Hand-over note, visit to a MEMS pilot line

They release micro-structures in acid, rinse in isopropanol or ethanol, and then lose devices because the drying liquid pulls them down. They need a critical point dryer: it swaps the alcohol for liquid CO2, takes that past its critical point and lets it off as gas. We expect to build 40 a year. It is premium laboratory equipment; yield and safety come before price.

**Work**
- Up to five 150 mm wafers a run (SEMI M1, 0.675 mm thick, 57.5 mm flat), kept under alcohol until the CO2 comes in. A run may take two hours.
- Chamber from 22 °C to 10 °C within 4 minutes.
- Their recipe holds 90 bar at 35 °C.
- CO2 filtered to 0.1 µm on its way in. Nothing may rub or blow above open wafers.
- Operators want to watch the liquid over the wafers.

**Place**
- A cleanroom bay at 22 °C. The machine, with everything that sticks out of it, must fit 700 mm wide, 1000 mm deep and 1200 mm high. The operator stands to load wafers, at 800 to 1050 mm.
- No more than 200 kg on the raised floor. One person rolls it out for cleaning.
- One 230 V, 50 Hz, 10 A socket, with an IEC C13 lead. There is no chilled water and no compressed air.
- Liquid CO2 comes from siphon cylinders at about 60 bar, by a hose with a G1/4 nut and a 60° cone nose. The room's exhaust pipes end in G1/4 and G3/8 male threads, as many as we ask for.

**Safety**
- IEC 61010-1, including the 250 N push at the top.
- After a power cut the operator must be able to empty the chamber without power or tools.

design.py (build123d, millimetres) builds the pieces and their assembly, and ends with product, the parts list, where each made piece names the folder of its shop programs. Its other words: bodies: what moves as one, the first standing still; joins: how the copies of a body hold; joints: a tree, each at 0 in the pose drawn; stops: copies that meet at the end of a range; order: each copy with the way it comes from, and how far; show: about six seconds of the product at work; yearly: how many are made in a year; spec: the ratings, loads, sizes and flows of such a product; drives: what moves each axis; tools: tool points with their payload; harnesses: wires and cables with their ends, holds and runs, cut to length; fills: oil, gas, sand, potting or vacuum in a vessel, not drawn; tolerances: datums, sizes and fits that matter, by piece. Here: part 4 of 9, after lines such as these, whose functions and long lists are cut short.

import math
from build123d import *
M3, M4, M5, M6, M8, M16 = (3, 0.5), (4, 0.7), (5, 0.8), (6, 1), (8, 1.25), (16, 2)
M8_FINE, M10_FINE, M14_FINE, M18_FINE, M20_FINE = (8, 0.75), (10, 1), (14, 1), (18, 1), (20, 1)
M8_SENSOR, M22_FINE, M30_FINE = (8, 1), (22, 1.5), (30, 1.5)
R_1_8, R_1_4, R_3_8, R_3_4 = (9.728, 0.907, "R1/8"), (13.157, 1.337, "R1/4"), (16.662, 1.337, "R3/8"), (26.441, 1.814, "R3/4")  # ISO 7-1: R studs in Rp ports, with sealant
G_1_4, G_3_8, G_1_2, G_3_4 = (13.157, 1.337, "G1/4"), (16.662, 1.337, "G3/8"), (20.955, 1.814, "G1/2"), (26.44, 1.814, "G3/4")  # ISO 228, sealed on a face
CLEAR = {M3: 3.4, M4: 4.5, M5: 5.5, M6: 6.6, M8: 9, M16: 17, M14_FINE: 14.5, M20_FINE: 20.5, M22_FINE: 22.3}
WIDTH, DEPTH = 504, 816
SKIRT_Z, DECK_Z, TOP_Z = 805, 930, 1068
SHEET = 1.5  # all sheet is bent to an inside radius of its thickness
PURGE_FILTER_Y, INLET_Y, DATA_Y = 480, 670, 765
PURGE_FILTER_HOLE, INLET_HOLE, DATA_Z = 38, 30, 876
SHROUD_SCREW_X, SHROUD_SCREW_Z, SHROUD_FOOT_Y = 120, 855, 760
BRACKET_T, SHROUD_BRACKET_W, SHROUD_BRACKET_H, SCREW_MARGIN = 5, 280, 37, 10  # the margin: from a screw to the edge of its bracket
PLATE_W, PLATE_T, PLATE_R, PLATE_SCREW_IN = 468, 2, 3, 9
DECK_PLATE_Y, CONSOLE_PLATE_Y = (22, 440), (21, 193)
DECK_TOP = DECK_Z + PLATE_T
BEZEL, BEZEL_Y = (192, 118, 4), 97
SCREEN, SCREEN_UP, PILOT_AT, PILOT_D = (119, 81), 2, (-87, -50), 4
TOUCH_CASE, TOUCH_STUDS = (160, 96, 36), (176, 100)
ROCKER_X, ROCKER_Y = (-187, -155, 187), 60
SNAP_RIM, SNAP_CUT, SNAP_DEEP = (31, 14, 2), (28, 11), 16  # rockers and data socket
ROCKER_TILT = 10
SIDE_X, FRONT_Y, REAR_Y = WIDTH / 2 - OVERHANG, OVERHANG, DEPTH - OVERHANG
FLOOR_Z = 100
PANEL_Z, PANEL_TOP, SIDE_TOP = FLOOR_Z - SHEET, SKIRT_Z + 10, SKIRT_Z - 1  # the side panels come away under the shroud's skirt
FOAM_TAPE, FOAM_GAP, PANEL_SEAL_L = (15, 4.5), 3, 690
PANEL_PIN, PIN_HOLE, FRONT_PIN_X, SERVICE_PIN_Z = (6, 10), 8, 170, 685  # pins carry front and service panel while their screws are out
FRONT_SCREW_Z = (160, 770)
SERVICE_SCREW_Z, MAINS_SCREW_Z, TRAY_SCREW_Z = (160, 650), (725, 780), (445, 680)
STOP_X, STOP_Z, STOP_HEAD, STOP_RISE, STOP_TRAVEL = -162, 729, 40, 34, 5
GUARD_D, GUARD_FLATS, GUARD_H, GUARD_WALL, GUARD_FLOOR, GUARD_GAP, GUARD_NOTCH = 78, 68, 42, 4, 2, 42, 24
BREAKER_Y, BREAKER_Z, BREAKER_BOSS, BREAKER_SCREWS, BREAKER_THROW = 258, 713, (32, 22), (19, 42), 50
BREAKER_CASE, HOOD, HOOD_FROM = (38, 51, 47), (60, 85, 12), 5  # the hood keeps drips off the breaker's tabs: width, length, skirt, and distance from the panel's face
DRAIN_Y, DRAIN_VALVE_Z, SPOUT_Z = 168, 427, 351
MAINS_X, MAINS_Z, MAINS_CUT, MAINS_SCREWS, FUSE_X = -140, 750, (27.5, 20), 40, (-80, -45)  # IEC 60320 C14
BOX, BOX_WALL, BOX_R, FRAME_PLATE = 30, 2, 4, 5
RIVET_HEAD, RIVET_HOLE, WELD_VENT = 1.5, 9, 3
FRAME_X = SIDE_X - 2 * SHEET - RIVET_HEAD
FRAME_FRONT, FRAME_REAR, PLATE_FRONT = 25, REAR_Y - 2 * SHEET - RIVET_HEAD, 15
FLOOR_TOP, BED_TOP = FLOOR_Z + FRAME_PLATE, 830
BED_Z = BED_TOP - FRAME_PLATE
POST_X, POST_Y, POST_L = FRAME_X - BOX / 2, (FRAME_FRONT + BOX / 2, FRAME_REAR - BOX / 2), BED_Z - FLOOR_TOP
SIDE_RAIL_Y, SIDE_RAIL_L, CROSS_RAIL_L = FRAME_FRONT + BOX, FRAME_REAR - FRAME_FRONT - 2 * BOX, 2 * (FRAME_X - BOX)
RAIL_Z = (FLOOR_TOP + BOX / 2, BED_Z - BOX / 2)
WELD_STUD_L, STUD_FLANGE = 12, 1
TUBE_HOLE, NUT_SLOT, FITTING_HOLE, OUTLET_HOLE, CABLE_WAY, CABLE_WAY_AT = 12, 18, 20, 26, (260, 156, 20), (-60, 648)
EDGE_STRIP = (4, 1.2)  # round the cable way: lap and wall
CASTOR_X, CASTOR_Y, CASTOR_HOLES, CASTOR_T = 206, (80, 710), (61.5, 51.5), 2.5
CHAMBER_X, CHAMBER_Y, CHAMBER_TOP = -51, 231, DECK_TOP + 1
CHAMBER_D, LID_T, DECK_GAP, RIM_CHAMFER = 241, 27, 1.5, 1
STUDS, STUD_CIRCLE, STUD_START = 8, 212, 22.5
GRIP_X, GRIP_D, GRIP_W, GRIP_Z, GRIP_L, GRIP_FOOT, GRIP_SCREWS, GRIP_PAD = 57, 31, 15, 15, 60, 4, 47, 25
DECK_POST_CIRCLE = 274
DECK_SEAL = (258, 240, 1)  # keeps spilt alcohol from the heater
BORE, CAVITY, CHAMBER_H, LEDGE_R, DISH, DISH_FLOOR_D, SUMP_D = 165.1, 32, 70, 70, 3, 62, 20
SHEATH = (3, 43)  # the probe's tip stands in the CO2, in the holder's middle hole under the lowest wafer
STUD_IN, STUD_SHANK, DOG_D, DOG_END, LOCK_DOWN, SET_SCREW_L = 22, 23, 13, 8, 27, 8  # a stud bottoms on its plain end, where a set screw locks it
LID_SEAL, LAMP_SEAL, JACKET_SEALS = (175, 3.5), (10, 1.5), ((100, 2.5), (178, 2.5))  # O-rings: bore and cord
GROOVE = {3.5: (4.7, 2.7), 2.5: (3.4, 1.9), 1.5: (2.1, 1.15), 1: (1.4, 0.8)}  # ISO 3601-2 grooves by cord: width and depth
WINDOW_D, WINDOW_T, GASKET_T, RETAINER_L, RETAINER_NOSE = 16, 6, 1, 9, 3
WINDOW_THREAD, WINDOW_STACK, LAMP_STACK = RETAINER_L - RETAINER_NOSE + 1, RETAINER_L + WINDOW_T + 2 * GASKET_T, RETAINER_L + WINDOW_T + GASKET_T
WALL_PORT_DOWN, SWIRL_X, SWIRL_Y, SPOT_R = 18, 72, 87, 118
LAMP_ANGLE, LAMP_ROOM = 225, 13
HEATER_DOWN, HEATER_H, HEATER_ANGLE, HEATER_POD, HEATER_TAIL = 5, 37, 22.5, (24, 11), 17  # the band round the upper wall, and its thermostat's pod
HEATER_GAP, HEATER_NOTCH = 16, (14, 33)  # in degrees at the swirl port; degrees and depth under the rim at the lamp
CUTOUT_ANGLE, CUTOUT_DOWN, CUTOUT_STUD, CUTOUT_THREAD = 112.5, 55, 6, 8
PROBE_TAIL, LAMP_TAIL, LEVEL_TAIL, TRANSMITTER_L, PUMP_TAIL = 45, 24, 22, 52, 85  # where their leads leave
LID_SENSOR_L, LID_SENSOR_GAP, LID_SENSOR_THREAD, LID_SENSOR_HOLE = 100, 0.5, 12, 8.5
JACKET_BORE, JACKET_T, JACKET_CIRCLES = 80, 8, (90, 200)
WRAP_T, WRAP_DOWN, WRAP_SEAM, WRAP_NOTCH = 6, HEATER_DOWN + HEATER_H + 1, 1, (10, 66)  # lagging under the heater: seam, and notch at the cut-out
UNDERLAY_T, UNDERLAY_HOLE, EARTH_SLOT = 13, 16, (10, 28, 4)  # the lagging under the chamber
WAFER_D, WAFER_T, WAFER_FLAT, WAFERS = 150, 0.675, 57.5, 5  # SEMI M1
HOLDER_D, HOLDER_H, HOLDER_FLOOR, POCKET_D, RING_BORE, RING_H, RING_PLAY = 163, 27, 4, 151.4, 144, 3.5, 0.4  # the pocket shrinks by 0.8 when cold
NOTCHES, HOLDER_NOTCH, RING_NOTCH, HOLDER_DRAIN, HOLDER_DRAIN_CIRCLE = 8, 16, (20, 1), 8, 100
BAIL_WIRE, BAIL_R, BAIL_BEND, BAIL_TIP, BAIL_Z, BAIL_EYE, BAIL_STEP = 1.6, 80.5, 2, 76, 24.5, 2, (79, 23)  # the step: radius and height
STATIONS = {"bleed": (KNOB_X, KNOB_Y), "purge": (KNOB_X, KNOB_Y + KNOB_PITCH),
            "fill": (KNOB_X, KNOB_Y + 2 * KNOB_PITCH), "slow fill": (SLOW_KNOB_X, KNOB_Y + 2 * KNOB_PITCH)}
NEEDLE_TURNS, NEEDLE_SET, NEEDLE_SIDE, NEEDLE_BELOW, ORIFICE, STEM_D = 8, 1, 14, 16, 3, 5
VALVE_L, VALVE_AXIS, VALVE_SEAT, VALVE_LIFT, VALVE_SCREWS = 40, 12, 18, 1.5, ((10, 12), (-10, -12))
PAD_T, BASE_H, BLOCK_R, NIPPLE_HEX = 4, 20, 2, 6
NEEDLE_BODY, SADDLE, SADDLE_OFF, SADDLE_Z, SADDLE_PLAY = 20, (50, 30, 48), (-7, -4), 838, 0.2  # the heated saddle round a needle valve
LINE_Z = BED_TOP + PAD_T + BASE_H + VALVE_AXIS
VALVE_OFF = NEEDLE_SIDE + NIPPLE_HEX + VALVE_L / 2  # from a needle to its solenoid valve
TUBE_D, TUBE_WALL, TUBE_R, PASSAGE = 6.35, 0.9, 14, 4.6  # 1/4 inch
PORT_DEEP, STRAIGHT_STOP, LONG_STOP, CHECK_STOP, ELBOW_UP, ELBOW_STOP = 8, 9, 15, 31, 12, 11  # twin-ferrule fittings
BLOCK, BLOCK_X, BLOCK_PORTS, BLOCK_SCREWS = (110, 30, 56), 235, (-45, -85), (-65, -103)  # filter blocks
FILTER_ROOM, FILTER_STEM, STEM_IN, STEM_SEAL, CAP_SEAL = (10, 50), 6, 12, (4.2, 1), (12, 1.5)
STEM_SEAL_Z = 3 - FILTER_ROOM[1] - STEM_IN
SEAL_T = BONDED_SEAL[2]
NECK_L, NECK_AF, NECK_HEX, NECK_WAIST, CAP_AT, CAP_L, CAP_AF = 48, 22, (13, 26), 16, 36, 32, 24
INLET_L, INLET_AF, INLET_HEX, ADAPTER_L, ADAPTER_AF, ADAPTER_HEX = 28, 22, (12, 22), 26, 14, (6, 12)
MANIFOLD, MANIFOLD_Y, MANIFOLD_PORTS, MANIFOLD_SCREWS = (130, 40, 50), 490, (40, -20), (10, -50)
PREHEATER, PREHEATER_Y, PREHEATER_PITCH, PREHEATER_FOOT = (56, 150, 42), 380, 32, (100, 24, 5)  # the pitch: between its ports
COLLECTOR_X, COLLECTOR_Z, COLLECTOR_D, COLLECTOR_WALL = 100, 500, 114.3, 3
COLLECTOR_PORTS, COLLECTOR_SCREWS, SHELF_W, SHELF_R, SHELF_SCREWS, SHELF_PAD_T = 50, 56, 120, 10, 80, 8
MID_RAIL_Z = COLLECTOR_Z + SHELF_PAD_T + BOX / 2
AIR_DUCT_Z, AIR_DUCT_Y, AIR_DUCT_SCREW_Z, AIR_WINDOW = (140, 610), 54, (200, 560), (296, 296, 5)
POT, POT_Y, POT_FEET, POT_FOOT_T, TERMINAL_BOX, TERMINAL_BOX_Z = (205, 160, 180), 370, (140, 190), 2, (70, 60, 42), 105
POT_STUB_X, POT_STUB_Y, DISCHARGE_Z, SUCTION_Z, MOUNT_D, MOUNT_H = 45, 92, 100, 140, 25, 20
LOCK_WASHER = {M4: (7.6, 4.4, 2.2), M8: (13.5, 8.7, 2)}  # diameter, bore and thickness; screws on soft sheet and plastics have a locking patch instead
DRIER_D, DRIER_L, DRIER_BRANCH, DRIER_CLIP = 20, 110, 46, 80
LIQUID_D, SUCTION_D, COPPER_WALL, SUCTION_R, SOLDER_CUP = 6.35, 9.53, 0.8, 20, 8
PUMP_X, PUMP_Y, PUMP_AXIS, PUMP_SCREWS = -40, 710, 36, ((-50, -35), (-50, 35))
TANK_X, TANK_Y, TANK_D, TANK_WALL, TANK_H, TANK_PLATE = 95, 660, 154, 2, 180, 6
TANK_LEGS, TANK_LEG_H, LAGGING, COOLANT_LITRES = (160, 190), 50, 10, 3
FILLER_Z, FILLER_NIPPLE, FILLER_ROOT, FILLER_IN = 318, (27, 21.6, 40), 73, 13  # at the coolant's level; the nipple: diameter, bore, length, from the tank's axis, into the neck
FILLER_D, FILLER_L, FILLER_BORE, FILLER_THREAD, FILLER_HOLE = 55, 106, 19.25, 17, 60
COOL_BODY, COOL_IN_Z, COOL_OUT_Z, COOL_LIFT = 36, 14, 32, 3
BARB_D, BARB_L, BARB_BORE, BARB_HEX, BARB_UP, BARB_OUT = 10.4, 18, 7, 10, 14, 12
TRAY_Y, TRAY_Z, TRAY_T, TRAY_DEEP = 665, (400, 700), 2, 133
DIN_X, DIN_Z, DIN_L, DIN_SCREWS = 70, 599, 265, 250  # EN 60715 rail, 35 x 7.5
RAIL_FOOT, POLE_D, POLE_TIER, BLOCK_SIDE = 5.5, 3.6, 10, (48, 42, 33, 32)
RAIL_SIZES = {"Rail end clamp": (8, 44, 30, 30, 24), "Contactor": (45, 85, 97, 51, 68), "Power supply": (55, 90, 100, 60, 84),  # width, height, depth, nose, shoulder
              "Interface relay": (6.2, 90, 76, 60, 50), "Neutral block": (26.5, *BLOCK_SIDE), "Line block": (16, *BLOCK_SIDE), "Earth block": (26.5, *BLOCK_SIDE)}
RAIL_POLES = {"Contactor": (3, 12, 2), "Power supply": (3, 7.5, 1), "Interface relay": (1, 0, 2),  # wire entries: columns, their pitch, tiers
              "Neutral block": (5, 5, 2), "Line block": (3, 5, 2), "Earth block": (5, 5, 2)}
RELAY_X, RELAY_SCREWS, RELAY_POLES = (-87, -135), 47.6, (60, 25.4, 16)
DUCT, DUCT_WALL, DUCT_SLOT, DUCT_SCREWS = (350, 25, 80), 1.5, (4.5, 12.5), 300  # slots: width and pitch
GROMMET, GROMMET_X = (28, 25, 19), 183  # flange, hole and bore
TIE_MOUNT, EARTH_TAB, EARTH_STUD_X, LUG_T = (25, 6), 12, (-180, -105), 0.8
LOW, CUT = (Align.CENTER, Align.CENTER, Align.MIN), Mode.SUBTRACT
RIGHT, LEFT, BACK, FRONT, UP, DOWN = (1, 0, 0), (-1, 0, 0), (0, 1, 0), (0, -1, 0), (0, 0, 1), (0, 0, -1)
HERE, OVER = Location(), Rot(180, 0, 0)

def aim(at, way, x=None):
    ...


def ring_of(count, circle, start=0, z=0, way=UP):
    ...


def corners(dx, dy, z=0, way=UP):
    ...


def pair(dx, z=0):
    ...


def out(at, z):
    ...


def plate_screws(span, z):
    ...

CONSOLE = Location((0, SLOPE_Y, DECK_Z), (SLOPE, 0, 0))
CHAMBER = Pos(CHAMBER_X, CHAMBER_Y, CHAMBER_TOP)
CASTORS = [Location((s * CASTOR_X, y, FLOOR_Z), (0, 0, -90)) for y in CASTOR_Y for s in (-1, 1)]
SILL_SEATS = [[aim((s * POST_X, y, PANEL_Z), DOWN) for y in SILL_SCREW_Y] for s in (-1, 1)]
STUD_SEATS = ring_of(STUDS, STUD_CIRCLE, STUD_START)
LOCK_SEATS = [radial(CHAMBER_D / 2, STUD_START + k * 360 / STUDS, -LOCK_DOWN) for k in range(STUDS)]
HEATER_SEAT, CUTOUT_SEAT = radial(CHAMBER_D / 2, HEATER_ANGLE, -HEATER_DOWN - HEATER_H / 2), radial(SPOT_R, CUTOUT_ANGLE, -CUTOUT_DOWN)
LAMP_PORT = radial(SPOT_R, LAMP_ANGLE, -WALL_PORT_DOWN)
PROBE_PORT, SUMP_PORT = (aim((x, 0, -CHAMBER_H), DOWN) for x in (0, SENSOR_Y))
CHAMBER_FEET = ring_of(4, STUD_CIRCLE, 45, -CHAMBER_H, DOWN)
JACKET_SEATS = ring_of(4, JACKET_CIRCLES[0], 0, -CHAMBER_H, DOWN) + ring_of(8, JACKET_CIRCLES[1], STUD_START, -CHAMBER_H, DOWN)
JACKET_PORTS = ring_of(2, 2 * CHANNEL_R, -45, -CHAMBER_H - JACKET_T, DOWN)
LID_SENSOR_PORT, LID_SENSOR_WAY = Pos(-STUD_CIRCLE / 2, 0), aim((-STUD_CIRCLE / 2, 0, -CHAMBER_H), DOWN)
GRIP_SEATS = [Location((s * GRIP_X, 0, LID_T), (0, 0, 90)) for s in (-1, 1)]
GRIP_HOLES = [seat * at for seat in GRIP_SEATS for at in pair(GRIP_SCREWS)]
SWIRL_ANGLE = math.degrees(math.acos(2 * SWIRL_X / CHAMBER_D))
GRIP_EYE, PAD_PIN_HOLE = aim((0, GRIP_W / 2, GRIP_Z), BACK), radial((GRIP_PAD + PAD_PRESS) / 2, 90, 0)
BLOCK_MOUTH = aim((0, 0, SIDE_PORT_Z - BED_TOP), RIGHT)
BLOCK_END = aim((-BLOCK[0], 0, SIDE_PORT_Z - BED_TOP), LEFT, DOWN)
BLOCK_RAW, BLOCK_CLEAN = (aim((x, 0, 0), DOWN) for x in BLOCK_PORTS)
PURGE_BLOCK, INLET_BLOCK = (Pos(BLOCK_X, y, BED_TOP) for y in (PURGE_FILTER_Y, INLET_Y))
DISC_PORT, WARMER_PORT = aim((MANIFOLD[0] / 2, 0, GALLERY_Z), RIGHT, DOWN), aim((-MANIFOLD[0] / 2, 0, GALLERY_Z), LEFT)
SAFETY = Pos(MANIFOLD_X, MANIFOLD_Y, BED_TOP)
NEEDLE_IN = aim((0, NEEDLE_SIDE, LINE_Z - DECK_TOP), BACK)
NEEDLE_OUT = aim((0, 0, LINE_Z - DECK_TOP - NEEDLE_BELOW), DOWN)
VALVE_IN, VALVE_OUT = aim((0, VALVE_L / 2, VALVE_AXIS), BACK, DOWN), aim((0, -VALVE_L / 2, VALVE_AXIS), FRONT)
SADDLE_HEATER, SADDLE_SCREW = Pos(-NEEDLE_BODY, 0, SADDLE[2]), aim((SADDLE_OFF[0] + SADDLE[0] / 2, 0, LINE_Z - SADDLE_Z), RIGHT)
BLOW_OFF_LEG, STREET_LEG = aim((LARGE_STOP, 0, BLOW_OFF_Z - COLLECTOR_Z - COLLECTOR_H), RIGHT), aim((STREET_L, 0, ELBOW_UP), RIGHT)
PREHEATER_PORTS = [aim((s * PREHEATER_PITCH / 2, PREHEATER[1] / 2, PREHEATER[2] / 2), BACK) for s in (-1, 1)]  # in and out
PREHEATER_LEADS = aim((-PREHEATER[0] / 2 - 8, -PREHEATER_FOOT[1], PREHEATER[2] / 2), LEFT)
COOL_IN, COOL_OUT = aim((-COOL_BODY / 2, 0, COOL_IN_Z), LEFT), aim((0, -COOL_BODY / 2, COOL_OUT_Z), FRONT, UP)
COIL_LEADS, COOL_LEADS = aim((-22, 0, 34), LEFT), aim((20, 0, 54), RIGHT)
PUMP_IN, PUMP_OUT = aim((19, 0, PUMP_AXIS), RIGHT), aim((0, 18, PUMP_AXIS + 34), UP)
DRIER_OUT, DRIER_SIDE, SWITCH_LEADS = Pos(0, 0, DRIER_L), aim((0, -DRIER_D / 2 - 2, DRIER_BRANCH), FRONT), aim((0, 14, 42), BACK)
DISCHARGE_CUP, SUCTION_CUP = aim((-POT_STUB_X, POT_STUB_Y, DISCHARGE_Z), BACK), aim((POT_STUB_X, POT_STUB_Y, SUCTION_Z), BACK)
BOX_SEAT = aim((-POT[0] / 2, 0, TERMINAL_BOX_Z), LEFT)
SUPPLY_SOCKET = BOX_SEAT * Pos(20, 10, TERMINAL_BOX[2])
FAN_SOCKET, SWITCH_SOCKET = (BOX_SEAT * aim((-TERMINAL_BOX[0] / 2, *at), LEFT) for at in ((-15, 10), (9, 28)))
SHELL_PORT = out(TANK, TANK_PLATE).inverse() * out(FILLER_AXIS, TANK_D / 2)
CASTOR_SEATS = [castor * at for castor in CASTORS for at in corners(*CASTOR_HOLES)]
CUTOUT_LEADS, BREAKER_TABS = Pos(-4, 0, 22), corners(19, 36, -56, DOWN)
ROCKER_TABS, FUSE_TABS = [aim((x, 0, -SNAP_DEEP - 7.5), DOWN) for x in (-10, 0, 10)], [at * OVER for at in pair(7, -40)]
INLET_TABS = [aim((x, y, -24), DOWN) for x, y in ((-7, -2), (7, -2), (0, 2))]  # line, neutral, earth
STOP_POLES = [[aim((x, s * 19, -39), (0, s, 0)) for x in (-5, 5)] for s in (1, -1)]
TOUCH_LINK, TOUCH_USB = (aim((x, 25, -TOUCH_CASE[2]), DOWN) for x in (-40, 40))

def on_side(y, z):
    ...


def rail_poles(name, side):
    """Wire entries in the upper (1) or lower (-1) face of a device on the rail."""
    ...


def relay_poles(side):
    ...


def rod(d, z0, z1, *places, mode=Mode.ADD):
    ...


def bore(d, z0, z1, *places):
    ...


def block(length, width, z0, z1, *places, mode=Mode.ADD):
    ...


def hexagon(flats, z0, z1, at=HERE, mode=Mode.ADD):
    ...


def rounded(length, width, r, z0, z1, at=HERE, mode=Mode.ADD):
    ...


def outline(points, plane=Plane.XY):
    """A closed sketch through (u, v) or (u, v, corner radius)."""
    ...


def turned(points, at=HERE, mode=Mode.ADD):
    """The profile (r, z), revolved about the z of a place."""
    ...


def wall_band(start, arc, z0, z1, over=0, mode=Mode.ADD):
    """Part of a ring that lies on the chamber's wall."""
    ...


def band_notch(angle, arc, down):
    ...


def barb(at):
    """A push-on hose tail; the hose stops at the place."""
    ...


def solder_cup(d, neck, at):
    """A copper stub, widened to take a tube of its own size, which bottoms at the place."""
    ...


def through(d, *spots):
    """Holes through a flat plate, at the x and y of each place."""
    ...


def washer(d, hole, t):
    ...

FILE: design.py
def make_compressor():
    across, along, high = POT
    with BuildPart() as pot:
        with BuildSketch(Plane.XY.offset(POT_FOOT_T)):
            Ellipse(across / 2, along / 2)
        extrude(amount=high)
        fillet(pot.edges().filter_by(GeomType.ELLIPSE), 29)
        with BuildSketch(Plane.XY.offset(high / 3)):  # the weld between the shells
            Ellipse(across / 2 + 3, along / 2 + 3)
        extrude(amount=5)
        rounded(POT_FEET[0] + 30, POT_FEET[1] + 30, 15, 0, POT_FOOT_T)
        through(8.5, *corners(*POT_FEET))
        rounded(*TERMINAL_BOX[:2], 4, -14, TERMINAL_BOX[2], BOX_SEAT)
        block(10, 10, -9.5, 0, SUPPLY_SOCKET, FAN_SOCKET, SWITCH_SOCKET, mode=CUT)  # Mini-Fit
        solder_cup(LIQUID_D, 30, DISCHARGE_CUP)
        solder_cup(SUCTION_D, 30, SUCTION_CUP)
        charging = aim((across / 2, 0, SUCTION_Z), RIGHT)
        rod(LIQUID_D, -5, 30, charging)
        block(8, 1.6, 30, 38, charging)  # pinched and brazed shut
    return pot.part

def make_filter_drier():
    """Its desiccant is left out"""
    def shell(wall):
        nose, r = LIQUID_D / 2 - wall, DRIER_D / 2 - wall
        return [(0, 0), (nose, 0), (nose, 18), (r, 28), (r, DRIER_L - 14), (nose, DRIER_L - 4), (0, DRIER_L - 4)]

    with BuildPart() as drier:
        turned(shell(0))
        solder_cup(LIQUID_D, 4, DRIER_OUT)
        solder_cup(LIQUID_D, 6, DRIER_SIDE)
        turned(shell(COPPER_WALL), mode=CUT)
    return drier.part


def make_pressure_switch():
    with BuildPart() as switch:
        turned([(0, 0), (LIQUID_D / 2, 0), (LIQUID_D / 2, 22), (13, 24), (13, 32), (11, 32), (11, 50, 2), (0, 50)])
        rod(8, -6, 0, SWITCH_LEADS)
        bore(LIQUID_D - 2 * COPPER_WALL, 0, 24)
    return switch.part


def make_mount_stud():
    with BuildPart() as plate:
        rod(MOUNT_D, 0, 2)
        rod(M8[0], -18, 0)
    return plate.part


def make_mount_rubber():
    with BuildPart() as rubber:
        rod(MOUNT_D, 2, MOUNT_H - 2)
        bore(12, 7, MOUNT_H)
    return rubber.part


def make_mount_top():
    with BuildPart() as plate:
        rod(MOUNT_D, MOUNT_H - 2, MOUNT_H)
        rod(12, 7, MOUNT_H)
        bore(M8[0], 8, MOUNT_H)
    return plate.part


PUMP_SHAFT = aim((0, 0, PUMP_AXIS), RIGHT)


def make_coolant_pump():
    with BuildPart() as pump:
        turned([(0, -PUMP_TAIL), (28, -PUMP_TAIL, 4), (28, -15), (30, -15), (30, 15, 5), (0, 15)], PUMP_SHAFT)
        rounded(50, 84, 5, 0, 3, Pos(-50, 0))
        block(40, 24, 3, 12, Pos(-50, 0))
        rod(14, -34, 0, PUMP_OUT)
        barb(PUMP_IN)
        barb(PUMP_OUT)
        turned([(0, 7), (24, 7), (24, -7), (11, -7), (11, -28), (2, -28), (2, -3.8), (4, -3.8), (4, -2), (0, -2)], PUMP_SHAFT, CUT)  # volute and can, round the spindle
        bore(BARB_BORE, -13, BARB_L, PUMP_IN)
        bore(BARB_BORE, -34, BARB_L, PUMP_OUT)
        bore(CLEAR[M5], 0, 3, *[Pos(*at) for at in PUMP_SCREWS])
    return pump.part


def make_pump_impeller():
    with BuildPart() as impeller:
        rod(20, -27.8, -6)  # magnet
        rod(40, -6, -4)
        block(13, 1.5, -4, 5, *ring_of(6, 26))
        bore(4.1, -28, 0)
    return impeller.part


def make_cool_valve():
    with BuildPart() as valve:
        block(COOL_BODY, COOL_BODY, SEAL_T, 44)
        rod(R_1_4[0], -TANK_PLATE, SEAL_T)
        turned([(0, 44), (10, 44), (10, 46), (16, 46), (16, 78, 2), (0, 78)])  # coil
        rod(8, -10, 0, COOL_LEADS)
        bore(BARB_BORE, -TANK_PLATE, 9)
        bore(16, 9, 19)
        bore(8, 19, 71)
        bore(R_1_4[0], -PORT_DEEP, 0, COOL_IN, COOL_OUT)
        bore(BARB_BORE, -COOL_BODY / 2, 0, COOL_IN, COOL_OUT)
    return valve.part


def make_cool_valve_poppet():
    with BuildPart() as poppet:
        rod(10.5, 9 + COOL_LIFT, 19)
        rod(2.5, 19, 40)
        rod(7.9, 40, 70)
    return poppet.part


def make_filler_cap():
    with BuildPart() as cap:
        rod(38, 0, 12)
        bore(4, 0, 12, *ring_of(12, 40))
        rod(M30_FINE[0], -TANK_PLATE, 0)
    return cap.part


def make_filler_nipple():
    d, hole, length = FILLER_NIPPLE
    with BuildPart() as nipple:
        rod(d, 0, length - FILLER_THREAD)
        rod(R_3_4[0], 0, length)
        bore(hole, 0, length)
    return nipple.part


def make_sight_glass():
    """Body, pane and gasket are drawn as one"""
    with BuildPart() as glass:
        rod(G_1_2[0], -PORT_DEEP, 0)
        rod(28, 0, SEAL_T)
        hexagon(24, SEAL_T, 8)
        bore(15, -PORT_DEEP, 5)
    return glass.part


def make_tank_lagging():
    with BuildPart() as sleeve:
        add(washer(TANK_D + 2 * LAGGING, TANK_D, TANK_H))
        bore(FILLER_NIPPLE[0] + 6, -TANK_D / 2, LAGGING, Pos(0, 0, -TANK_PLATE / 2) * SHELL_PORT)  # cut round the nipple and its weld
    return sleeve.part


# Bought: heaters and sensors

def screw_in_heater(d, length, tail, thread, flats):
    with BuildPart() as heater:
        rod(d - 0.04, -length, 0)
        rod(thread[0], -7, 0)
        hexagon(flats, 0, 5)
        rod(d, 5, tail)
    return heater.part


def make_chamber_heater():
    """Bonded round the upper wall, so that the heat reaches lid and charge before floor, probe and coolant. Foil and sponge backing are drawn as one"""
    with BuildPart() as band:
        wall_band(SWIRL_ANGLE + HEATER_GAP / 2, 360 - HEATER_GAP, -HEATER_DOWN - HEATER_H, -HEATER_DOWN)
        band_notch(LAMP_ANGLE, *HEATER_NOTCH)
        rounded(HEATER_POD[0], HEATER_POD[0], 4, WRAP_T / 2, HEATER_POD[1], HEATER_SEAT)
        rod(8, HEATER_POD[1], HEATER_TAIL, HEATER_SEAT)
    return band.part


def make_purge_preheater():
    """Boils the purge before its needle, so that it expands to gas without dry ice."""
    run = PREHEATER[1] - 20
    with BuildPart() as heater:
        rounded(*PREHEATER[:2], 4, 0, PREHEATER[2])
        rounded(*PREHEATER_FOOT[:2], 4, 0, PREHEATER_FOOT[2])
        through(CLEAR[M6], *pair(SHELF_SCREWS))
        rod(12, -10, 0, PREHEATER_LEADS)
        bore(R_1_8[0], -PORT_DEEP, 0, *PREHEATER_PORTS)
        bore(PASSAGE + 0.2, -run - 3, 0, *PREHEATER_PORTS)
        bore(PASSAGE, 0, PREHEATER_PITCH, aim(out(PREHEATER_PORTS[0], -run).position, RIGHT))
    return heater.part


def make_chamber_probe():
    with BuildPart() as probe:
        rod(SHEATH[0], -SHEATH[1], 0)
        rod(G_1_4[0], -12, 0)
        hexagon(19, 0, 6)
        rod(UNDERLAY_HOLE - 1, 6, 25)
        rod(4.8, 25, PROBE_TAIL)
    return probe.part


def make_tank_probe():
    with BuildPart() as probe:
        rod(4.8, -150, PROBE_TAIL)
        rod(M10_FINE[0], -10, 0)
        hexagon(12, 0, 8)
        rod(7, 8, 25)
    return probe.part


def make_level_switch():
    with BuildPart() as switch:
        turned([(0, -80), (4, -76), (4, 0), (0, 0)])  # stem and prism
        rod(M10_FINE[0], -10, 0)
        hexagon(14, 0, 6)
        rod(12, 6, LEVEL_TAIL)
    return switch.part


def make_lid_sensor():
    with BuildPart() as sensor:
        rod(M8_SENSOR[0], 8 - LID_SENSOR_L, 0)
        rod(6, -LID_SENSOR_L, 0)
    return sensor.part


def make_pressure_transmitter():
    with BuildPart() as sensor:
        rod(G_1_4[0], -12, 0)
        hexagon(22, 0, 10)
        rod(21, 10, 38)
        rod(12, 38, TRANSMITTER_L)  # M12 plug
        bore(3.5, -12, 6)
    return sensor.part


def make_thermal_cutout():
    with BuildPart() as switch:
        rod(M4[0], -CUTOUT_STUD, 0)
        hexagon(17, 0, 6)
        rod(15, 6, 18)  # potted
        rod(5, 18, 23, Pos(4, 0))  # reset pin in its boot
        rod(6, -4, 0, CUTOUT_LEADS)
    return switch.part


def make_chamber_lamp():
    with BuildPart() as lamp:
        rod(M20_FINE[0], -10, 0)
        hexagon(22, 0, 6)
        rod(18, 6, LAMP_TAIL)
        bore(10, -10, -7)
        bore(2, -10, LAMP_TAIL, *pair(14))  # weep holes: no pressure can build up behind the window
    return lamp.part


# Bought: controls

def make_touch_panel():
    with BuildPart() as panel:
        rounded(*BEZEL[:2], 2, 0, BEZEL[2])
        chamfer(panel.edges().group_by(Axis.Z)[-1], 0.8)
        block(*SCREEN, BEZEL[2] - 2, BEZEL[2], Pos(0, SCREEN_UP), mode=CUT)
        bore(PILOT_D, BEZEL[2] - 1, BEZEL[2], Pos(*PILOT_AT))
        rounded(*TOUCH_CASE[:2], 2, -TOUCH_CASE[2], 0)
        block(16.4, 11.4, -6, 0, TOUCH_LINK, mode=CUT)  # pluggable terminal 3.81
        block(12.5, 5.1, -12, 0, TOUCH_USB, mode=CUT)  # USB A
        rod(M4[0], -10, 0, *corners(*TOUCH_STUDS))
    return panel.part


def make_touch_screen():
    with BuildPart() as glass:
        block(SCREEN[0] - 0.2, SCREEN[1] - 0.2, BEZEL[2] - 2, BEZEL[2] - 0.8, Pos(0, SCREEN_UP))
    return glass.part


def snap_housing(panel):
    """A rim before the panel, a body through it, and a wedge at each end behind it."""
    end = SNAP_CUT[0] / 2
    rounded(*SNAP_RIM[:2], 1, 0, SNAP_RIM[2])
    block(SNAP_CUT[0] - 0.3, SNAP_CUT[1] - 0.3, -SNAP_DEEP, 0)
    for s in (-1, 1):
        extrude(outline([(s * (end - 0.2), -panel), (s * (end + 0.5), -panel), (s * (end - 0.2), -10)], Plane.XZ), 2.5, both=True)


def make_rocker_housing():
    with BuildPart() as housing:
        snap_housing(PLATE_T)
        block(21, 9.2, -6, SNAP_RIM[2], mode=CUT)
        bore(1.3, -5.1, 5.1, aim((0, 0, 1), BACK))
        block(0.8, 4.8, -8, 0, *ROCKER_TABS)
    return housing.part


def make_rocker():
    with BuildPart() as rocker:
        extrude(outline([(0, 2), (9.5, 3.7), (10, -2), (-10, -2), (-9.5, 3.7)], Plane.XZ), 4.4, both=True)
        rod(1.2, -5.05, 5.05, aim((0, 0, 0), BACK))
    return rocker.part


def make_data_socket():
    with BuildPart() as socket:
        snap_housing(SHEET)
        block(12.5, 5.1, -7, SNAP_RIM[2], mode=CUT)  # USB A
        block(11, 1.8, -7, 1, Pos(0, 1))
    return socket.part


def make_stop_guard():
    r = GUARD_D / 2
    with BuildPart() as guard:
        for inset, z, mode in ((0, 0, Mode.ADD), (GUARD_WALL, GUARD_FLOOR, CUT)):
            with BuildSketch(Plane.XY.offset(z)) as form:
                Circle(r - inset)
                Rectangle(GUARD_FLATS - 2 * inset, GUARD_D, mode=Mode.INTERSECT)
                fillet(form.vertices().filter_by_position(Axis.Y, inset + 1 - r, r - inset - 1), 12 - inset)
            extrude(amount=GUARD_H - z, mode=mode)
        fillet(guard.edges().group_by(Axis.Z)[-1], 1.5)
        through(CLEAR[M22_FINE], HERE)
        rounded(GUARD_GAP, 2 * GUARD_NOTCH, 5, -r, r, aim((0, 0, GUARD_H), RIGHT), CUT)
    return guard.part


def make_stop_body():
    with BuildPart() as body:
        rod(29.5, 0, 11)
        rod(M22_FINE[0], -15, 0)
        bore(18.2, 10 - STOP_TRAVEL - 4, 11)
    return body.part


def make_stop_button():
    r = STOP_HEAD / 2
    with BuildPart() as head:
        turned([(0, 6), (9, 6), (9, STOP_RISE - 14), (r, STOP_RISE - 11, 1), (r, STOP_RISE - 1, 3), (r / 2, STOP_RISE, 40), (0, STOP_RISE)])
    return head.part


def make_stop_contacts():
    with BuildPart() as contacts:
        rounded(29.5, 29.5, 2, -19, -11)
        block(9.7, 38, -47, -19, *pair(10))
        bore(POLE_D, -6, 0, *sum(STOP_POLES, []))
        bore(M22_FINE[0], -15, -11)
    return contacts.part


BREAKER_PIVOT = aim((0, 0, -4), RIGHT)


def make_main_breaker():
    with BuildPart() as breaker:
        block(*BREAKER_CASE[:2], -BREAKER_CASE[2], -SHEET)
        block(*BREAKER_BOSS, -SHEET, 1)
        block(26.4, 17, -10, 1, mode=CUT)
        bore(3.1, -15, 15, BREAKER_PIVOT)
        bore(M3[0], -8, -SHEET, *corners(*BREAKER_SCREWS))
        block(6.3, 0.8, -9, 0, *BREAKER_TABS)
    return breaker.part


def make_breaker_handle():
    with BuildPart() as handle:
        rod(10, -13, 13, aim((0, 0, 0), RIGHT))
        rod(3, -14.9, 14.9, aim((0, 0, 0), RIGHT))
        extrude(outline([(-3.5, 0), (3.5, 0), (4, 18, 2), (-4, 18, 2)], Plane.YZ), 13, both=True)
    return handle.part


# Bought: electrics

def make_mains_inlet():
    with BuildPart() as inlet:
        extrude(outline([(25, -4, 3), (25, 4, 3), (15.5, 12, 2), (-15.5, 12, 2), (-25, 4, 3), (-25, -4, 3), (-15.5, -12, 2), (15.5, -12, 2)]), 3, dir=UP)
        rounded(MAINS_CUT[0] - 0.3, MAINS_CUT[1] - 0.3, 2, -16, 0)
        extrude(outline([(12.2, -8.2), (12.2, 3.5), (7.5, 8.2), (-7.5, 8.2), (-12.2, 3.5), (-12.2, -8.2)], Plane.XY.offset(3)), 16.5, dir=DOWN, mode=CUT)
        block(2, 4, -24, -10, *INLET_TABS)
        block(0.8, 6.3, -8, 0, *INLET_TABS)
        through(CLEAR[M3], *pair(MAINS_SCREWS))
    return inlet.part


def make_fuse_holder():
    with BuildPart() as holder:
        rod(18, 0, 3)
        rod(13, 3, 7)
        block(1.2, 13, 5.5, 7, mode=CUT)
        rod(M14_FINE[0], -10, 0)
        rod(11, -32, -10)
        block(0.8, 4.8, -8, 0, *FUSE_TABS)
    return holder.part


def make_din_rail():
    half = [(13.5, 0), (13.5, 6.5), (17.5, 6.5), (17.5, 7.5), (12.5, 7.5), (12.5, 1)]
    with BuildPart() as rail:
        extrude(outline(half + [(-y, z) for y, z in half[::-1]], Plane.YZ), DIN_L / 2, both=True)
        through(CLEAR[M4], *pair(DIN_SCREWS))
    return rail.part


def rail_device(name):
    """Its foot hooks behind the rail's lips."""
    width, height, deep, nose, shoulder = RAIL_SIZES[name]
    with BuildPart() as device:
        block(width, height, 0, RAIL_FOOT + shoulder)
        block(width, nose, 0, RAIL_FOOT + deep)
        block(width, 32, 0, RAIL_FOOT, mode=CUT)
        block(width, 35.2, RAIL_FOOT - 1.2, RAIL_FOOT, mode=CUT)
        if name in RAIL_POLES:
            bore(POLE_D, -6, 0, *rail_poles(name, 1), *rail_poles(name, -1))
    return device.part


def make_solid_state_relay():
    with BuildPart() as relay:
        rounded(RELAY_POLES[0], 45, 2, 0, 28)
        block(22, 10, 3, 28, *pair(RELAY_POLES[0]), mode=CUT)
        block(7, 5, -9, 0, *relay_poles(1), *relay_poles(-1), mode=CUT)
        bore(5, 22, 28, *corners(RELAY_SCREWS, RELAY_POLES[1]))  # the driver's way through the cover
        through(CLEAR[M4], *pair(RELAY_SCREWS))
    return relay.part


def along_duct(half):
    extrude(outline(half + [(-y, z) for y, z in half[::-1]], Plane.YZ), DUCT[0] / 2, both=True)


def wiring_duct(seat, ends):
    """Slotted on both sides; fingers are broken out where wires enter."""
    (length, width, high), (slot, pitch) = DUCT, DUCT_SLOT
    side, rim = width / 2, high - DUCT_WALL
    with BuildPart() as duct:
        along_duct([(side, 0), (side, rim - 5), (side - 1.5, rim - 4), (side - 1.5, rim - 2), (side - 1, rim - 2), (side - 1.5, rim), (side - 3, rim),
                    (side - 3, rim - 5), (side - DUCT_WALL, rim - 6.5), (side - DUCT_WALL, DUCT_WALL)])
        block(slot, width, 8, high, *[Pos(k * pitch - length / 2, 0) for k in range(1, round(length / pitch))], mode=CUT)
        for x, y, _ in ((seat.inverse() * Pos(*end["at"])).position for end in ends.values()):
            block(2 * pitch, 8, 8, high, Pos(pitch * round(x / pitch), math.copysign(side, y)), mode=CUT)
        through(CLEAR[M4], *pair(DUCT_SCREWS))
    return duct.part


def make_duct_cover():
    side, rim = DUCT[1] / 2, DUCT[2] - DUCT_WALL
    with BuildPart() as cover:
        along_duct([(side, DUCT[2]), (side, rim - 4), (side - 1, rim - 4), (side - 1.5, rim - 2), (side - 1, rim - 2), (side - 1, rim)])
    return cover.part


def make_grommet():
    flange, hole, inner = (d / 2 for d in GROMMET)
    with BuildPart() as ring:
        turned([(inner, 2, 1), (flange, 2, 1), (flange, 0), (hole, 0), (hole, -TRAY_T), (flange, -TRAY_T), (flange, -TRAY_T - 2, 1), (inner, -TRAY_T - 2, 1)])
    return ring.part


def make_edge_strip():
    (length, width, r), (lap, wall) = CABLE_WAY, EDGE_STRIP
    with BuildPart() as strip:
        for over, z0, z1, mode in ((lap, -wall, 0, Mode.ADD), (0, 0, FRAME_PLATE, Mode.ADD), (lap, FRAME_PLATE, FRAME_PLATE + wall, Mode.ADD), (-wall, -wall, FRAME_PLATE + wall, CUT)):
            rounded(length + 2 * over, width + 2 * over, r + over, z0, z1, mode=mode)
    return strip.part


def make_tie_mount():
    with BuildPart() as mount:
        rounded(TIE_MOUNT[0], TIE_MOUNT[0], 2, 0, 2.5)
        block(12, 12, 2.5, TIE_MOUNT[1])
        block(12, 5.2, 2.5, TIE_MOUNT[1] - 1.5, HERE, Rot(0, 0, 90), mode=CUT)
    return mount.part


def weld_stud(d, length=WELD_STUD_L):  # ISO 13918
    with BuildPart() as stud:
        rod(d + 1.5, 0, STUD_FLANGE)
        rod(d, 0, length)
    return stud.part


def flange_nut(d, flange, flats, high):
    with BuildPart() as nut:
        turned([(0, 0), (flange / 2, 0), (flange / 2, 0.2 * d), (flats / 2 - 0.1, 0.4 * d), (0, 0.4 * d)])
        hexagon(flats, 0, high)
        through(d, HERE)
    return nut.part


def make_earth_tab():
    with BuildPart() as tab:
        rod(8, 0, STUD_FLANGE)
        block(6.3, 0.8, 0, EARTH_TAB)
    return tab.part


# Where each copy stands

PLACES = {}


def place(piece, *places):
    """Notes the places of further copies of a piece, and gives their names."""
    known = PLACES.setdefault(piece, [])
    known.extend(places)
    return [f"{piece}-{k + 1}" for k in range(len(known) - len(places), len(known))]


def where(copy):
    piece, number = copy.rsplit("-", 1)
    return PLACES[piece][int(number) - 1]


def locked(screw, thread, *seats):
    """A lock washer on each seat, and the screw on it."""
    return place(f"Lock washer M{thread[0]}", *seats), place(screw, *[out(at, LOCK_WASHER[thread][2]) for at in seats])


def dropped(*seats):
    """A street elbow in each port, and the connector that reaches from it through the bed."""
    return place("Street elbow", *seats), place("Long connector", *[at * STREET_LEG for at in seats])


def behind(at, depth):
    return out(at, -depth) * OVER


def under_bed(at):
    return aim((at.position.X, at.position.Y, BED_Z), DOWN)


# Frame and castors
FLOOR = place("Floor plate", Pos(0, 0, FLOOR_Z))
BED = place("Bed plate", Pos(0, 0, BED_Z))
FRONT_POSTS = place("Front post", Location((-POST_X, POST_Y[0], FLOOR_TOP), (0, 0, 180)), Pos(POST_X, POST_Y[0], FLOOR_TOP))
REAR_POSTS = place("Rear post", *[Pos(s * POST_X, POST_Y[1], FLOOR_TOP) for s in (-1, 1)])
SIDE_RAILS = place("Side rail", *[aim((s * POST_X, SIDE_RAIL_Y, z), BACK) for z in RAIL_Z for s in (-1, 1)])
MID_RAIL, SHELF_RAIL = (place("Side rail", aim((s * POST_X, SIDE_RAIL_Y, MID_RAIL_Z), BACK)) for s in (-1, 1))
SHELF_PAD, PREHEATER_PAD = place("Shelf pad", Pos(POST_X, DRAIN_Y, COLLECTOR_Z)), place("Shelf pad", aim((FRAME_X - BOX, PREHEATER_Y, MID_RAIL_Z), LEFT, UP))
CROSS_RAILS = place("Cross rail", *[aim((-CROSS_RAIL_L / 2, y, z), RIGHT) for z in RAIL_Z for y in POST_Y])
FRONT_SEATS = [[aim((s * FRAME_X, POST_Y[0], z), (s, 0, 0)) for z in FRONT_SCREW_Z] for s in (-1, 1)]
SERVICE_SEATS, MAINS_SEATS = ([[aim((s * POST_X, FRAME_REAR, z), BACK) for z in heights] for s in (-1, 1)] for heights in (SERVICE_SCREW_Z, MAINS_SCREW_Z))
AIR_DUCT_SEATS, TRAY_SEATS = ([[aim((s * (FRAME_X - BOX), y, z), (-s, 0, 0)) for z in heights] for s in (-1, 1)] for y, heights in zip(POST_Y, (AIR_DUCT_SCREW_Z, TRAY_SCREW_Z)))
RIVET_NUTS = {**{FRONT_POSTS[k]: place("Rivet nut", *FRONT_SEATS[k], *AIR_DUCT_SEATS[k]) for k in (0, 1)},
              **{REAR_POSTS[k]: place("Rivet nut", *SERVICE_SEATS[k], *MAINS_SEATS[k], *TRAY_SEATS[k]) for k in (0, 1)}}
CASTOR_PLATES, FORKS, WHEELS, PEDALS = (place(f"Castor {part}", *CASTORS) for part in ("plate", "fork", "wheel", "pedal"))
CASTOR_STUDS = place("Post stud", *[at * OVER for at in CASTOR_SEATS])
CASTOR_NUTS = place("Flange nut M6", *[behind(at, CASTOR_T) for at in CASTOR_SEATS])

# Skin
FRONT_PANEL = place("Front panel", Pos(0, FRONT_Y, PANEL_Z))
LEFT_PANEL = place("Left panel", Pos(-SIDE_X, 0, PANEL_Z))
RIGHT_PANEL = place("Right panel", Pos(SIDE_X, 0, PANEL_Z))
SERVICE_PANEL, MAINS_PANEL = (place(panel, Location((0, REAR_Y, PANEL_Z), (0, 0, 180))) for panel in ("Service panel", "Mains panel"))
FRONT_WASHERS = place("Washer M6", *[out(at, RIVET_HEAD + 2 * SHEET) for at in sum(FRONT_SEATS, [])])
FRONT_SCREWS = place("Button screw M6x20", *[out(where(copy), 1.6) for copy in FRONT_WASHERS])
SERVICE_SCREWS, MAINS_PANEL_SCREWS = (place("Button screw M6x20", *[out(at, RIVET_HEAD + 2 * SHEET) for at in sum(seats, [])]) for seats in (SERVICE_SEATS, MAINS_SEATS))
SILL_SCREWS = place("Button screw M4x6", *sum(SILL_SEATS, []))
PANEL_PINS = {FRONT_PANEL[0]: place("Panel pin", *[aim((s * FRONT_PIN_X, FRONT_Y + SHEET, FLOOR_TOP + PANEL_PIN[0] / 2), BACK) for s in (-1, 1)]),  # these lie on the floor plate
              **{panel: place("Panel pin", aim((s * POST_X, REAR_Y - SHEET, SERVICE_PIN_Z), BACK)) for s, panel in zip((-1, 1), LEFT_PANEL + RIGHT_PANEL)}}
PANEL_SEALS = {panel: place("Panel seal", *[aim((s * (SIDE_X - SHEET), sum(POST_Y) / 2, z), (-s, 0, 0)) for z in (MID_RAIL_Z, SIDE_TOP - FOAM_TAPE[0] / 2)])
               for s, panel in zip((-1, 1), LEFT_PANEL + RIGHT_PANEL)}
SHROUD_TOP = place("Shroud top", Pos(0, 0, SKIRT_Z))
LEFT_CHEEK = place("Left cheek", aim((-WIDTH / 2, 0, SKIRT_Z), RIGHT))
RIGHT_CHEEK = place("Right cheek", aim((WIDTH / 2 - SHEET, 0, SKIRT_Z), RIGHT))
PILLARS = place("Shroud pillar", *plate_screws(DECK_PLATE_Y, BED_TOP))
DECK_POSTS = place("Deck post", *[CHAMBER * at for at in ring_of(4, DECK_POST_CIRCLE, 0, BED_TOP - CHAMBER_TOP)])
SHROUD_BRACKET = place("Shroud bracket", Pos(0, DEPTH - SHEET, BED_TOP))
BRACKET_SCREWS = place("Button screw M5x10", *[Pos(0, SHROUD_FOOT_Y) * at for at in pair(2 * SHROUD_SCREW_X, BED_TOP + BRACKET_T)])
SHROUD_SCREWS = place("Button screw M5x8", *[aim((s * SHROUD_SCREW_X, DEPTH, SHROUD_SCREW_Z), BACK) for s in (-1, 1)])
DECK_PLATE = place("Deck plate", Pos(0, 0, DECK_Z))
DECK_RING = place("Deck seal", Pos(CHAMBER_X, CHAMBER_Y, DECK_Z - DECK_SEAL[2]))
DECK_SCREWS = place("Button screw M4x12", *plate_screws(DECK_PLATE_Y, DECK_TOP))
POST_SCREWS = place("Low head screw M6x12", *[out(where(copy), DECK_TOP - BED_TOP) for copy in DECK_POSTS])
CONSOLE_PLATE = place("Console plate", CONSOLE)
CONSOLE_NUTS = place("Clinch nut M4", *[behind(CONSOLE * at, SHEET) for at in plate_screws(CONSOLE_PLATE_Y, 0)])
CONSOLE_SCREWS = place("Button screw M4x8", *[CONSOLE * at for at in plate_screws(CONSOLE_PLATE_Y, PLATE_T)])

# Controls
TOUCH_SEAT = CONSOLE * Pos(0, BEZEL_Y, PLATE_T)
TOUCH_PANEL = place("Touch panel", TOUCH_SEAT) + place("Touch screen", TOUCH_SEAT)
TOUCH_NUTS = place("Nut M4", *[behind(TOUCH_SEAT * at, PLATE_T) for at in corners(*TOUCH_STUDS)])
ROCKER_HOUSINGS = place("Rocker switch housing", *[CONSOLE * Location((x, ROCKER_Y, PLATE_T), (0, 0, 90)) for x in ROCKER_X])
ROCKERS = place("Rocker", *[where(copy) * Location((0, 0, 1), (0, -ROCKER_TILT, 0)) for copy in ROCKER_HOUSINGS])
DATA_SOCKET = place("Data socket", aim((WIDTH / 2, DATA_Y, DATA_Z), RIGHT, UP))
STOP_SEAT = aim((STOP_X, FRONT_Y - GUARD_FLOOR, STOP_Z), FRONT)
STOP_GUARD = place("Emergency stop guard", out(STOP_SEAT, -GUARD_FLOOR))
STOP_BODY, STOP_BUTTON, STOP_CONTACTS = (place(f"Emergency stop {part}", STOP_SEAT) for part in ("body", "button", "contacts"))
STOP_NUT = place("Emergency stop nut", behind(STOP_SEAT, GUARD_FLOOR + SHEET))
BREAKER_SEAT = on_side(BREAKER_Y, BREAKER_Z)
BREAKER = place("Main breaker", BREAKER_SEAT)
BREAKER_HANDLE = place("Breaker handle", BREAKER_SEAT * Location(BREAKER_PIVOT.position, (BREAKER_THROW / 2, 0, 0)))
BREAKER_FIXING = place("Button screw M3x6", *[BREAKER_SEAT * at for at in corners(*BREAKER_SCREWS)])
BREAKER_HOOD = place("Breaker hood", BREAKER_SEAT * Pos(0, BREAKER_CASE[1] / 2, -HOOD_FROM))

# Chamber, lid and load
BODY = place("Chamber body", CHAMBER)
STUD_COPIES = place("Stud", *[CHAMBER * at for at in STUD_SEATS])
STUD_LOCKS = place("Set screw M5x8", *[out(CHAMBER * at, (STUD_CIRCLE + DOG_D - CHAMBER_D) / 2 + SET_SCREW_L) for at in LOCK_SEATS])
MAIN_SEAL = place("Lid O-ring", out(CHAMBER, -GROOVE[LID_SEAL[1]][1] / 2))
JACKET = place("Jacket ring", out(CHAMBER, -CHAMBER_H))
JACKET_RINGS = [place(f"{side} jacket O-ring", out(CHAMBER, -CHAMBER_H - GROOVE[cord][1] / 2))[0] for side, (_, cord) in zip(("Inner", "Outer"), JACKET_SEALS)]
JACKET_SCREWS = place("Cap screw M5x16", *[out(CHAMBER * at, JACKET_T) for at in JACKET_SEATS])
JACKET_TAILS = place("Hose tail", *[CHAMBER * at for at in JACKET_PORTS])
SPACERS = place("Chamber spacer", *[out(CHAMBER * at, JACKET_T) for at in CHAMBER_FEET])
CHAMBER_SCREWS = place("Cap screw M8x50", *[under_bed(CHAMBER * at) for at in CHAMBER_FEET])
HEATER = place("Chamber heater", CHAMBER)
PROBE_SEAL, PROBE = place("Bonded seal", CHAMBER * PROBE_PORT), place("Temperature probe", out(CHAMBER * PROBE_PORT, SEAL_T))

LID_SENSOR = place("Lid sensor", out(CHAMBER * LID_SENSOR_PORT, -LID_SENSOR_GAP))
SENSOR_NUT = place("Sensor nut", out(CHAMBER * LID_SENSOR_WAY, JACKET_T))
CUTOUT = place("Thermal cut-out", CHAMBER * CUTOUT_SEAT)
WRAP = place("Chamber lagging", CHAMBER)
UNDERLAY, BUNG = (place(piece, out(CHAMBER, -CHAMBER_H - JACKET_T)) for piece in ("Jacket lagging", "Lagging bung"))
LAMP = place("Chamber lamp", CHAMBER * LAMP_PORT)
WALL_SEAT, LID_SEAT = out(CHAMBER * LAMP_PORT, -LAMP_ROOM), CHAMBER * OVER
WALL_WINDOW = [place(piece, out(WALL_SEAT, -deep))[0] for piece, deep in (
    ("Lamp O-ring", LAMP_STACK + GROOVE[LAMP_SEAL[1]][1] / 2), ("Window", LAMP_STACK), ("Window cushion", RETAINER_L + GASKET_T), ("Window retainer", 0))]
LID_WINDOW = [place(piece, out(LID_SEAT, -deep))[0] for piece, deep in (
    ("Window gasket", WINDOW_STACK), ("Window", WINDOW_STACK - GASKET_T), ("Window gasket", RETAINER_L + GASKET_T), ("Window retainer", 0))]
LID = place("Lid", CHAMBER)
LID_NUTS = place("Lid nut", *[Location((CHAMBER * out(at, LID_T)).position, (0, 0, 30)) for at in STUD_SEATS])
GRIPS = place("Lid grip", *[CHAMBER * at for at in GRIP_SEATS])
GRIP_PADS = place("Grip pad", *[CHAMBER * at * out(GRIP_EYE, -GRIP_W / 2) for at in GRIP_SEATS])
GRIP_PINS = place("Grip pin", *[out(CHAMBER * at, 0.5) * OVER for at in GRIP_SEATS])
GRIP_FIXING = place("Button screw M4x10", *[out(CHAMBER * at, GRIP_FOOT) for at in GRIP_HOLES])
HOLDER = place("Wafer holder", out(CHAMBER, -CAVITY) * Rot(0, 0, math.degrees(math.acos(2 * SWIRL_X / HOLDER_D))))
BAIL = place("Holder bail", where(HOLDER[0]) * Location((0, 0, BAIL_Z), (0, 0, 180 / NOTCHES)))
SPACER_RINGS = place("Spacer ring", *[out(where(HOLDER[0]), HOLDER_FLOOR + k * (RING_H + WAFER_T)) for k in range(WAFERS)])
WAFER_COPIES = place("Wafer", *[out(where(copy), RING_H) for copy in SPACER_RINGS])

# CO2 circuit
NEEDLE_SEATS = [Pos(x, y, DECK_TOP) for x, y in STATIONS.values()]
METERING_VALVES, NEEDLES, KNOBS, COLLARS = (place(piece, *NEEDLE_SEATS) for piece in ("Metering valve", "Metering needle", "Metering knob", "Knob collar"))
KNOB_SCREWS = place("Set screw M3x5", *[at * aim((0, STEM_D / 2 + 5, 30), BACK) for at in NEEDLE_SEATS])
NIPPLES = place("Hexagon nipple", *[at * NEEDLE_IN for at in NEEDLE_SEATS])
VALVE_SEATS = [Pos(x, y + VALVE_OFF, LINE_Z - VALVE_AXIS) for x, y in STATIONS.values()]
SOLENOIDS, PLUNGERS = place("Solenoid valve", *VALVE_SEATS), place("Solenoid plunger", *VALVE_SEATS)
VALVE_BASES = place("Valve base", *[out(at, -BASE_H) for at in VALVE_SEATS])
VALVE_PADS = place("Valve pad", *[out(at, -BASE_H - PAD_T) for at in VALVE_SEATS])
VALVE_WASHERS = place("Washer M4", *[under_bed(seat * Pos(*at)) for seat in VALVE_SEATS for at in VALVE_SCREWS])
VALVE_FIXING = place("Cap screw M4x35", *[out(where(copy), 0.8) for copy in VALVE_WASHERS])
VALVE_ELBOWS, VALVE_CONNECTORS = dropped(*[at * VALVE_IN for at in VALVE_SEATS])
CHECK_VALVES = place("Check valve", *[at * NEEDLE_OUT for at in NEEDLE_SEATS])  # waste can't return, nor the heated charge flow back to the cylinder
SADDLES = place("Needle saddle", *[out(at, SADDLE_Z - DECK_TOP) for at in NEEDLE_SEATS[:2]])
SADDLE_SCREWS = place("Set screw M5x8", *[where(copy) * SADDLE_SCREW for copy in SADDLES])
WARMERS = place("Needle heater", *[where(copy) * SADDLE_HEATER for copy in SADDLES]) + place("Warming heater", SAFETY * WARMER_PORT)
FILTER_BLOCKS = place("Filter block", PURGE_BLOCK, INLET_BLOCK)
BLOCK_FIXING = place("Cap screw M5x12", *[under_bed(seat * Pos(x, 0)) for seat in (PURGE_BLOCK, INLET_BLOCK) for x in BLOCK_SCREWS],
                     *[under_bed(SAFETY * Pos(x, 0)) for x in MANIFOLD_SCREWS])
BLOCK_CONNECTORS = place("Long connector", PURGE_BLOCK * BLOCK_RAW, PURGE_BLOCK * BLOCK_CLEAN, INLET_BLOCK * BLOCK_CLEAN)
BLOCK_ELBOWS, END_CONNECTORS = dropped(PURGE_BLOCK * BLOCK_END, INLET_BLOCK * BLOCK_END)
PORT_PLUG = place("Port plug", INLET_BLOCK * BLOCK_RAW)
NECK_SEALS = place("Neck seal", PURGE_BLOCK * BLOCK_MOUTH, INLET_BLOCK * BLOCK_MOUTH)
NECK_LIPS = place("Neck seal lip", *map(where, NECK_SEALS))
NECK_SEAT, NIPPLE_SEAT = (out(where(copy), SEAL_T) for copy in NECK_SEALS)
FILTER_NECK, PURGE_FILTER = place("Filter neck", NECK_SEAT), place("Purge filter", PURGE_BLOCK * BLOCK_MOUTH)
CAP_RING = place("Filter cap O-ring", out(NECK_SEAT, NECK_L + GROOVE[CAP_SEAL[1]][1] / 2))
STEM_RINGS = place("Filter stem O-ring", *[out(seat * BLOCK_MOUTH, STEM_SEAL_Z) for seat in (PURGE_BLOCK, INLET_BLOCK)])
FILTER_CAP = place("Filter cap", out(NECK_SEAT, CAP_AT))
INLET_NIPPLE, INLET_FILTER = place("Inlet nipple", NIPPLE_SEAT), place("Inlet filter", INLET_BLOCK * BLOCK_MOUTH)
HOSE_ADAPTER = place("Hose adapter", out(NIPPLE_SEAT, INLET_L))
SAFETY_MANIFOLD = place("Safety manifold", SAFETY)
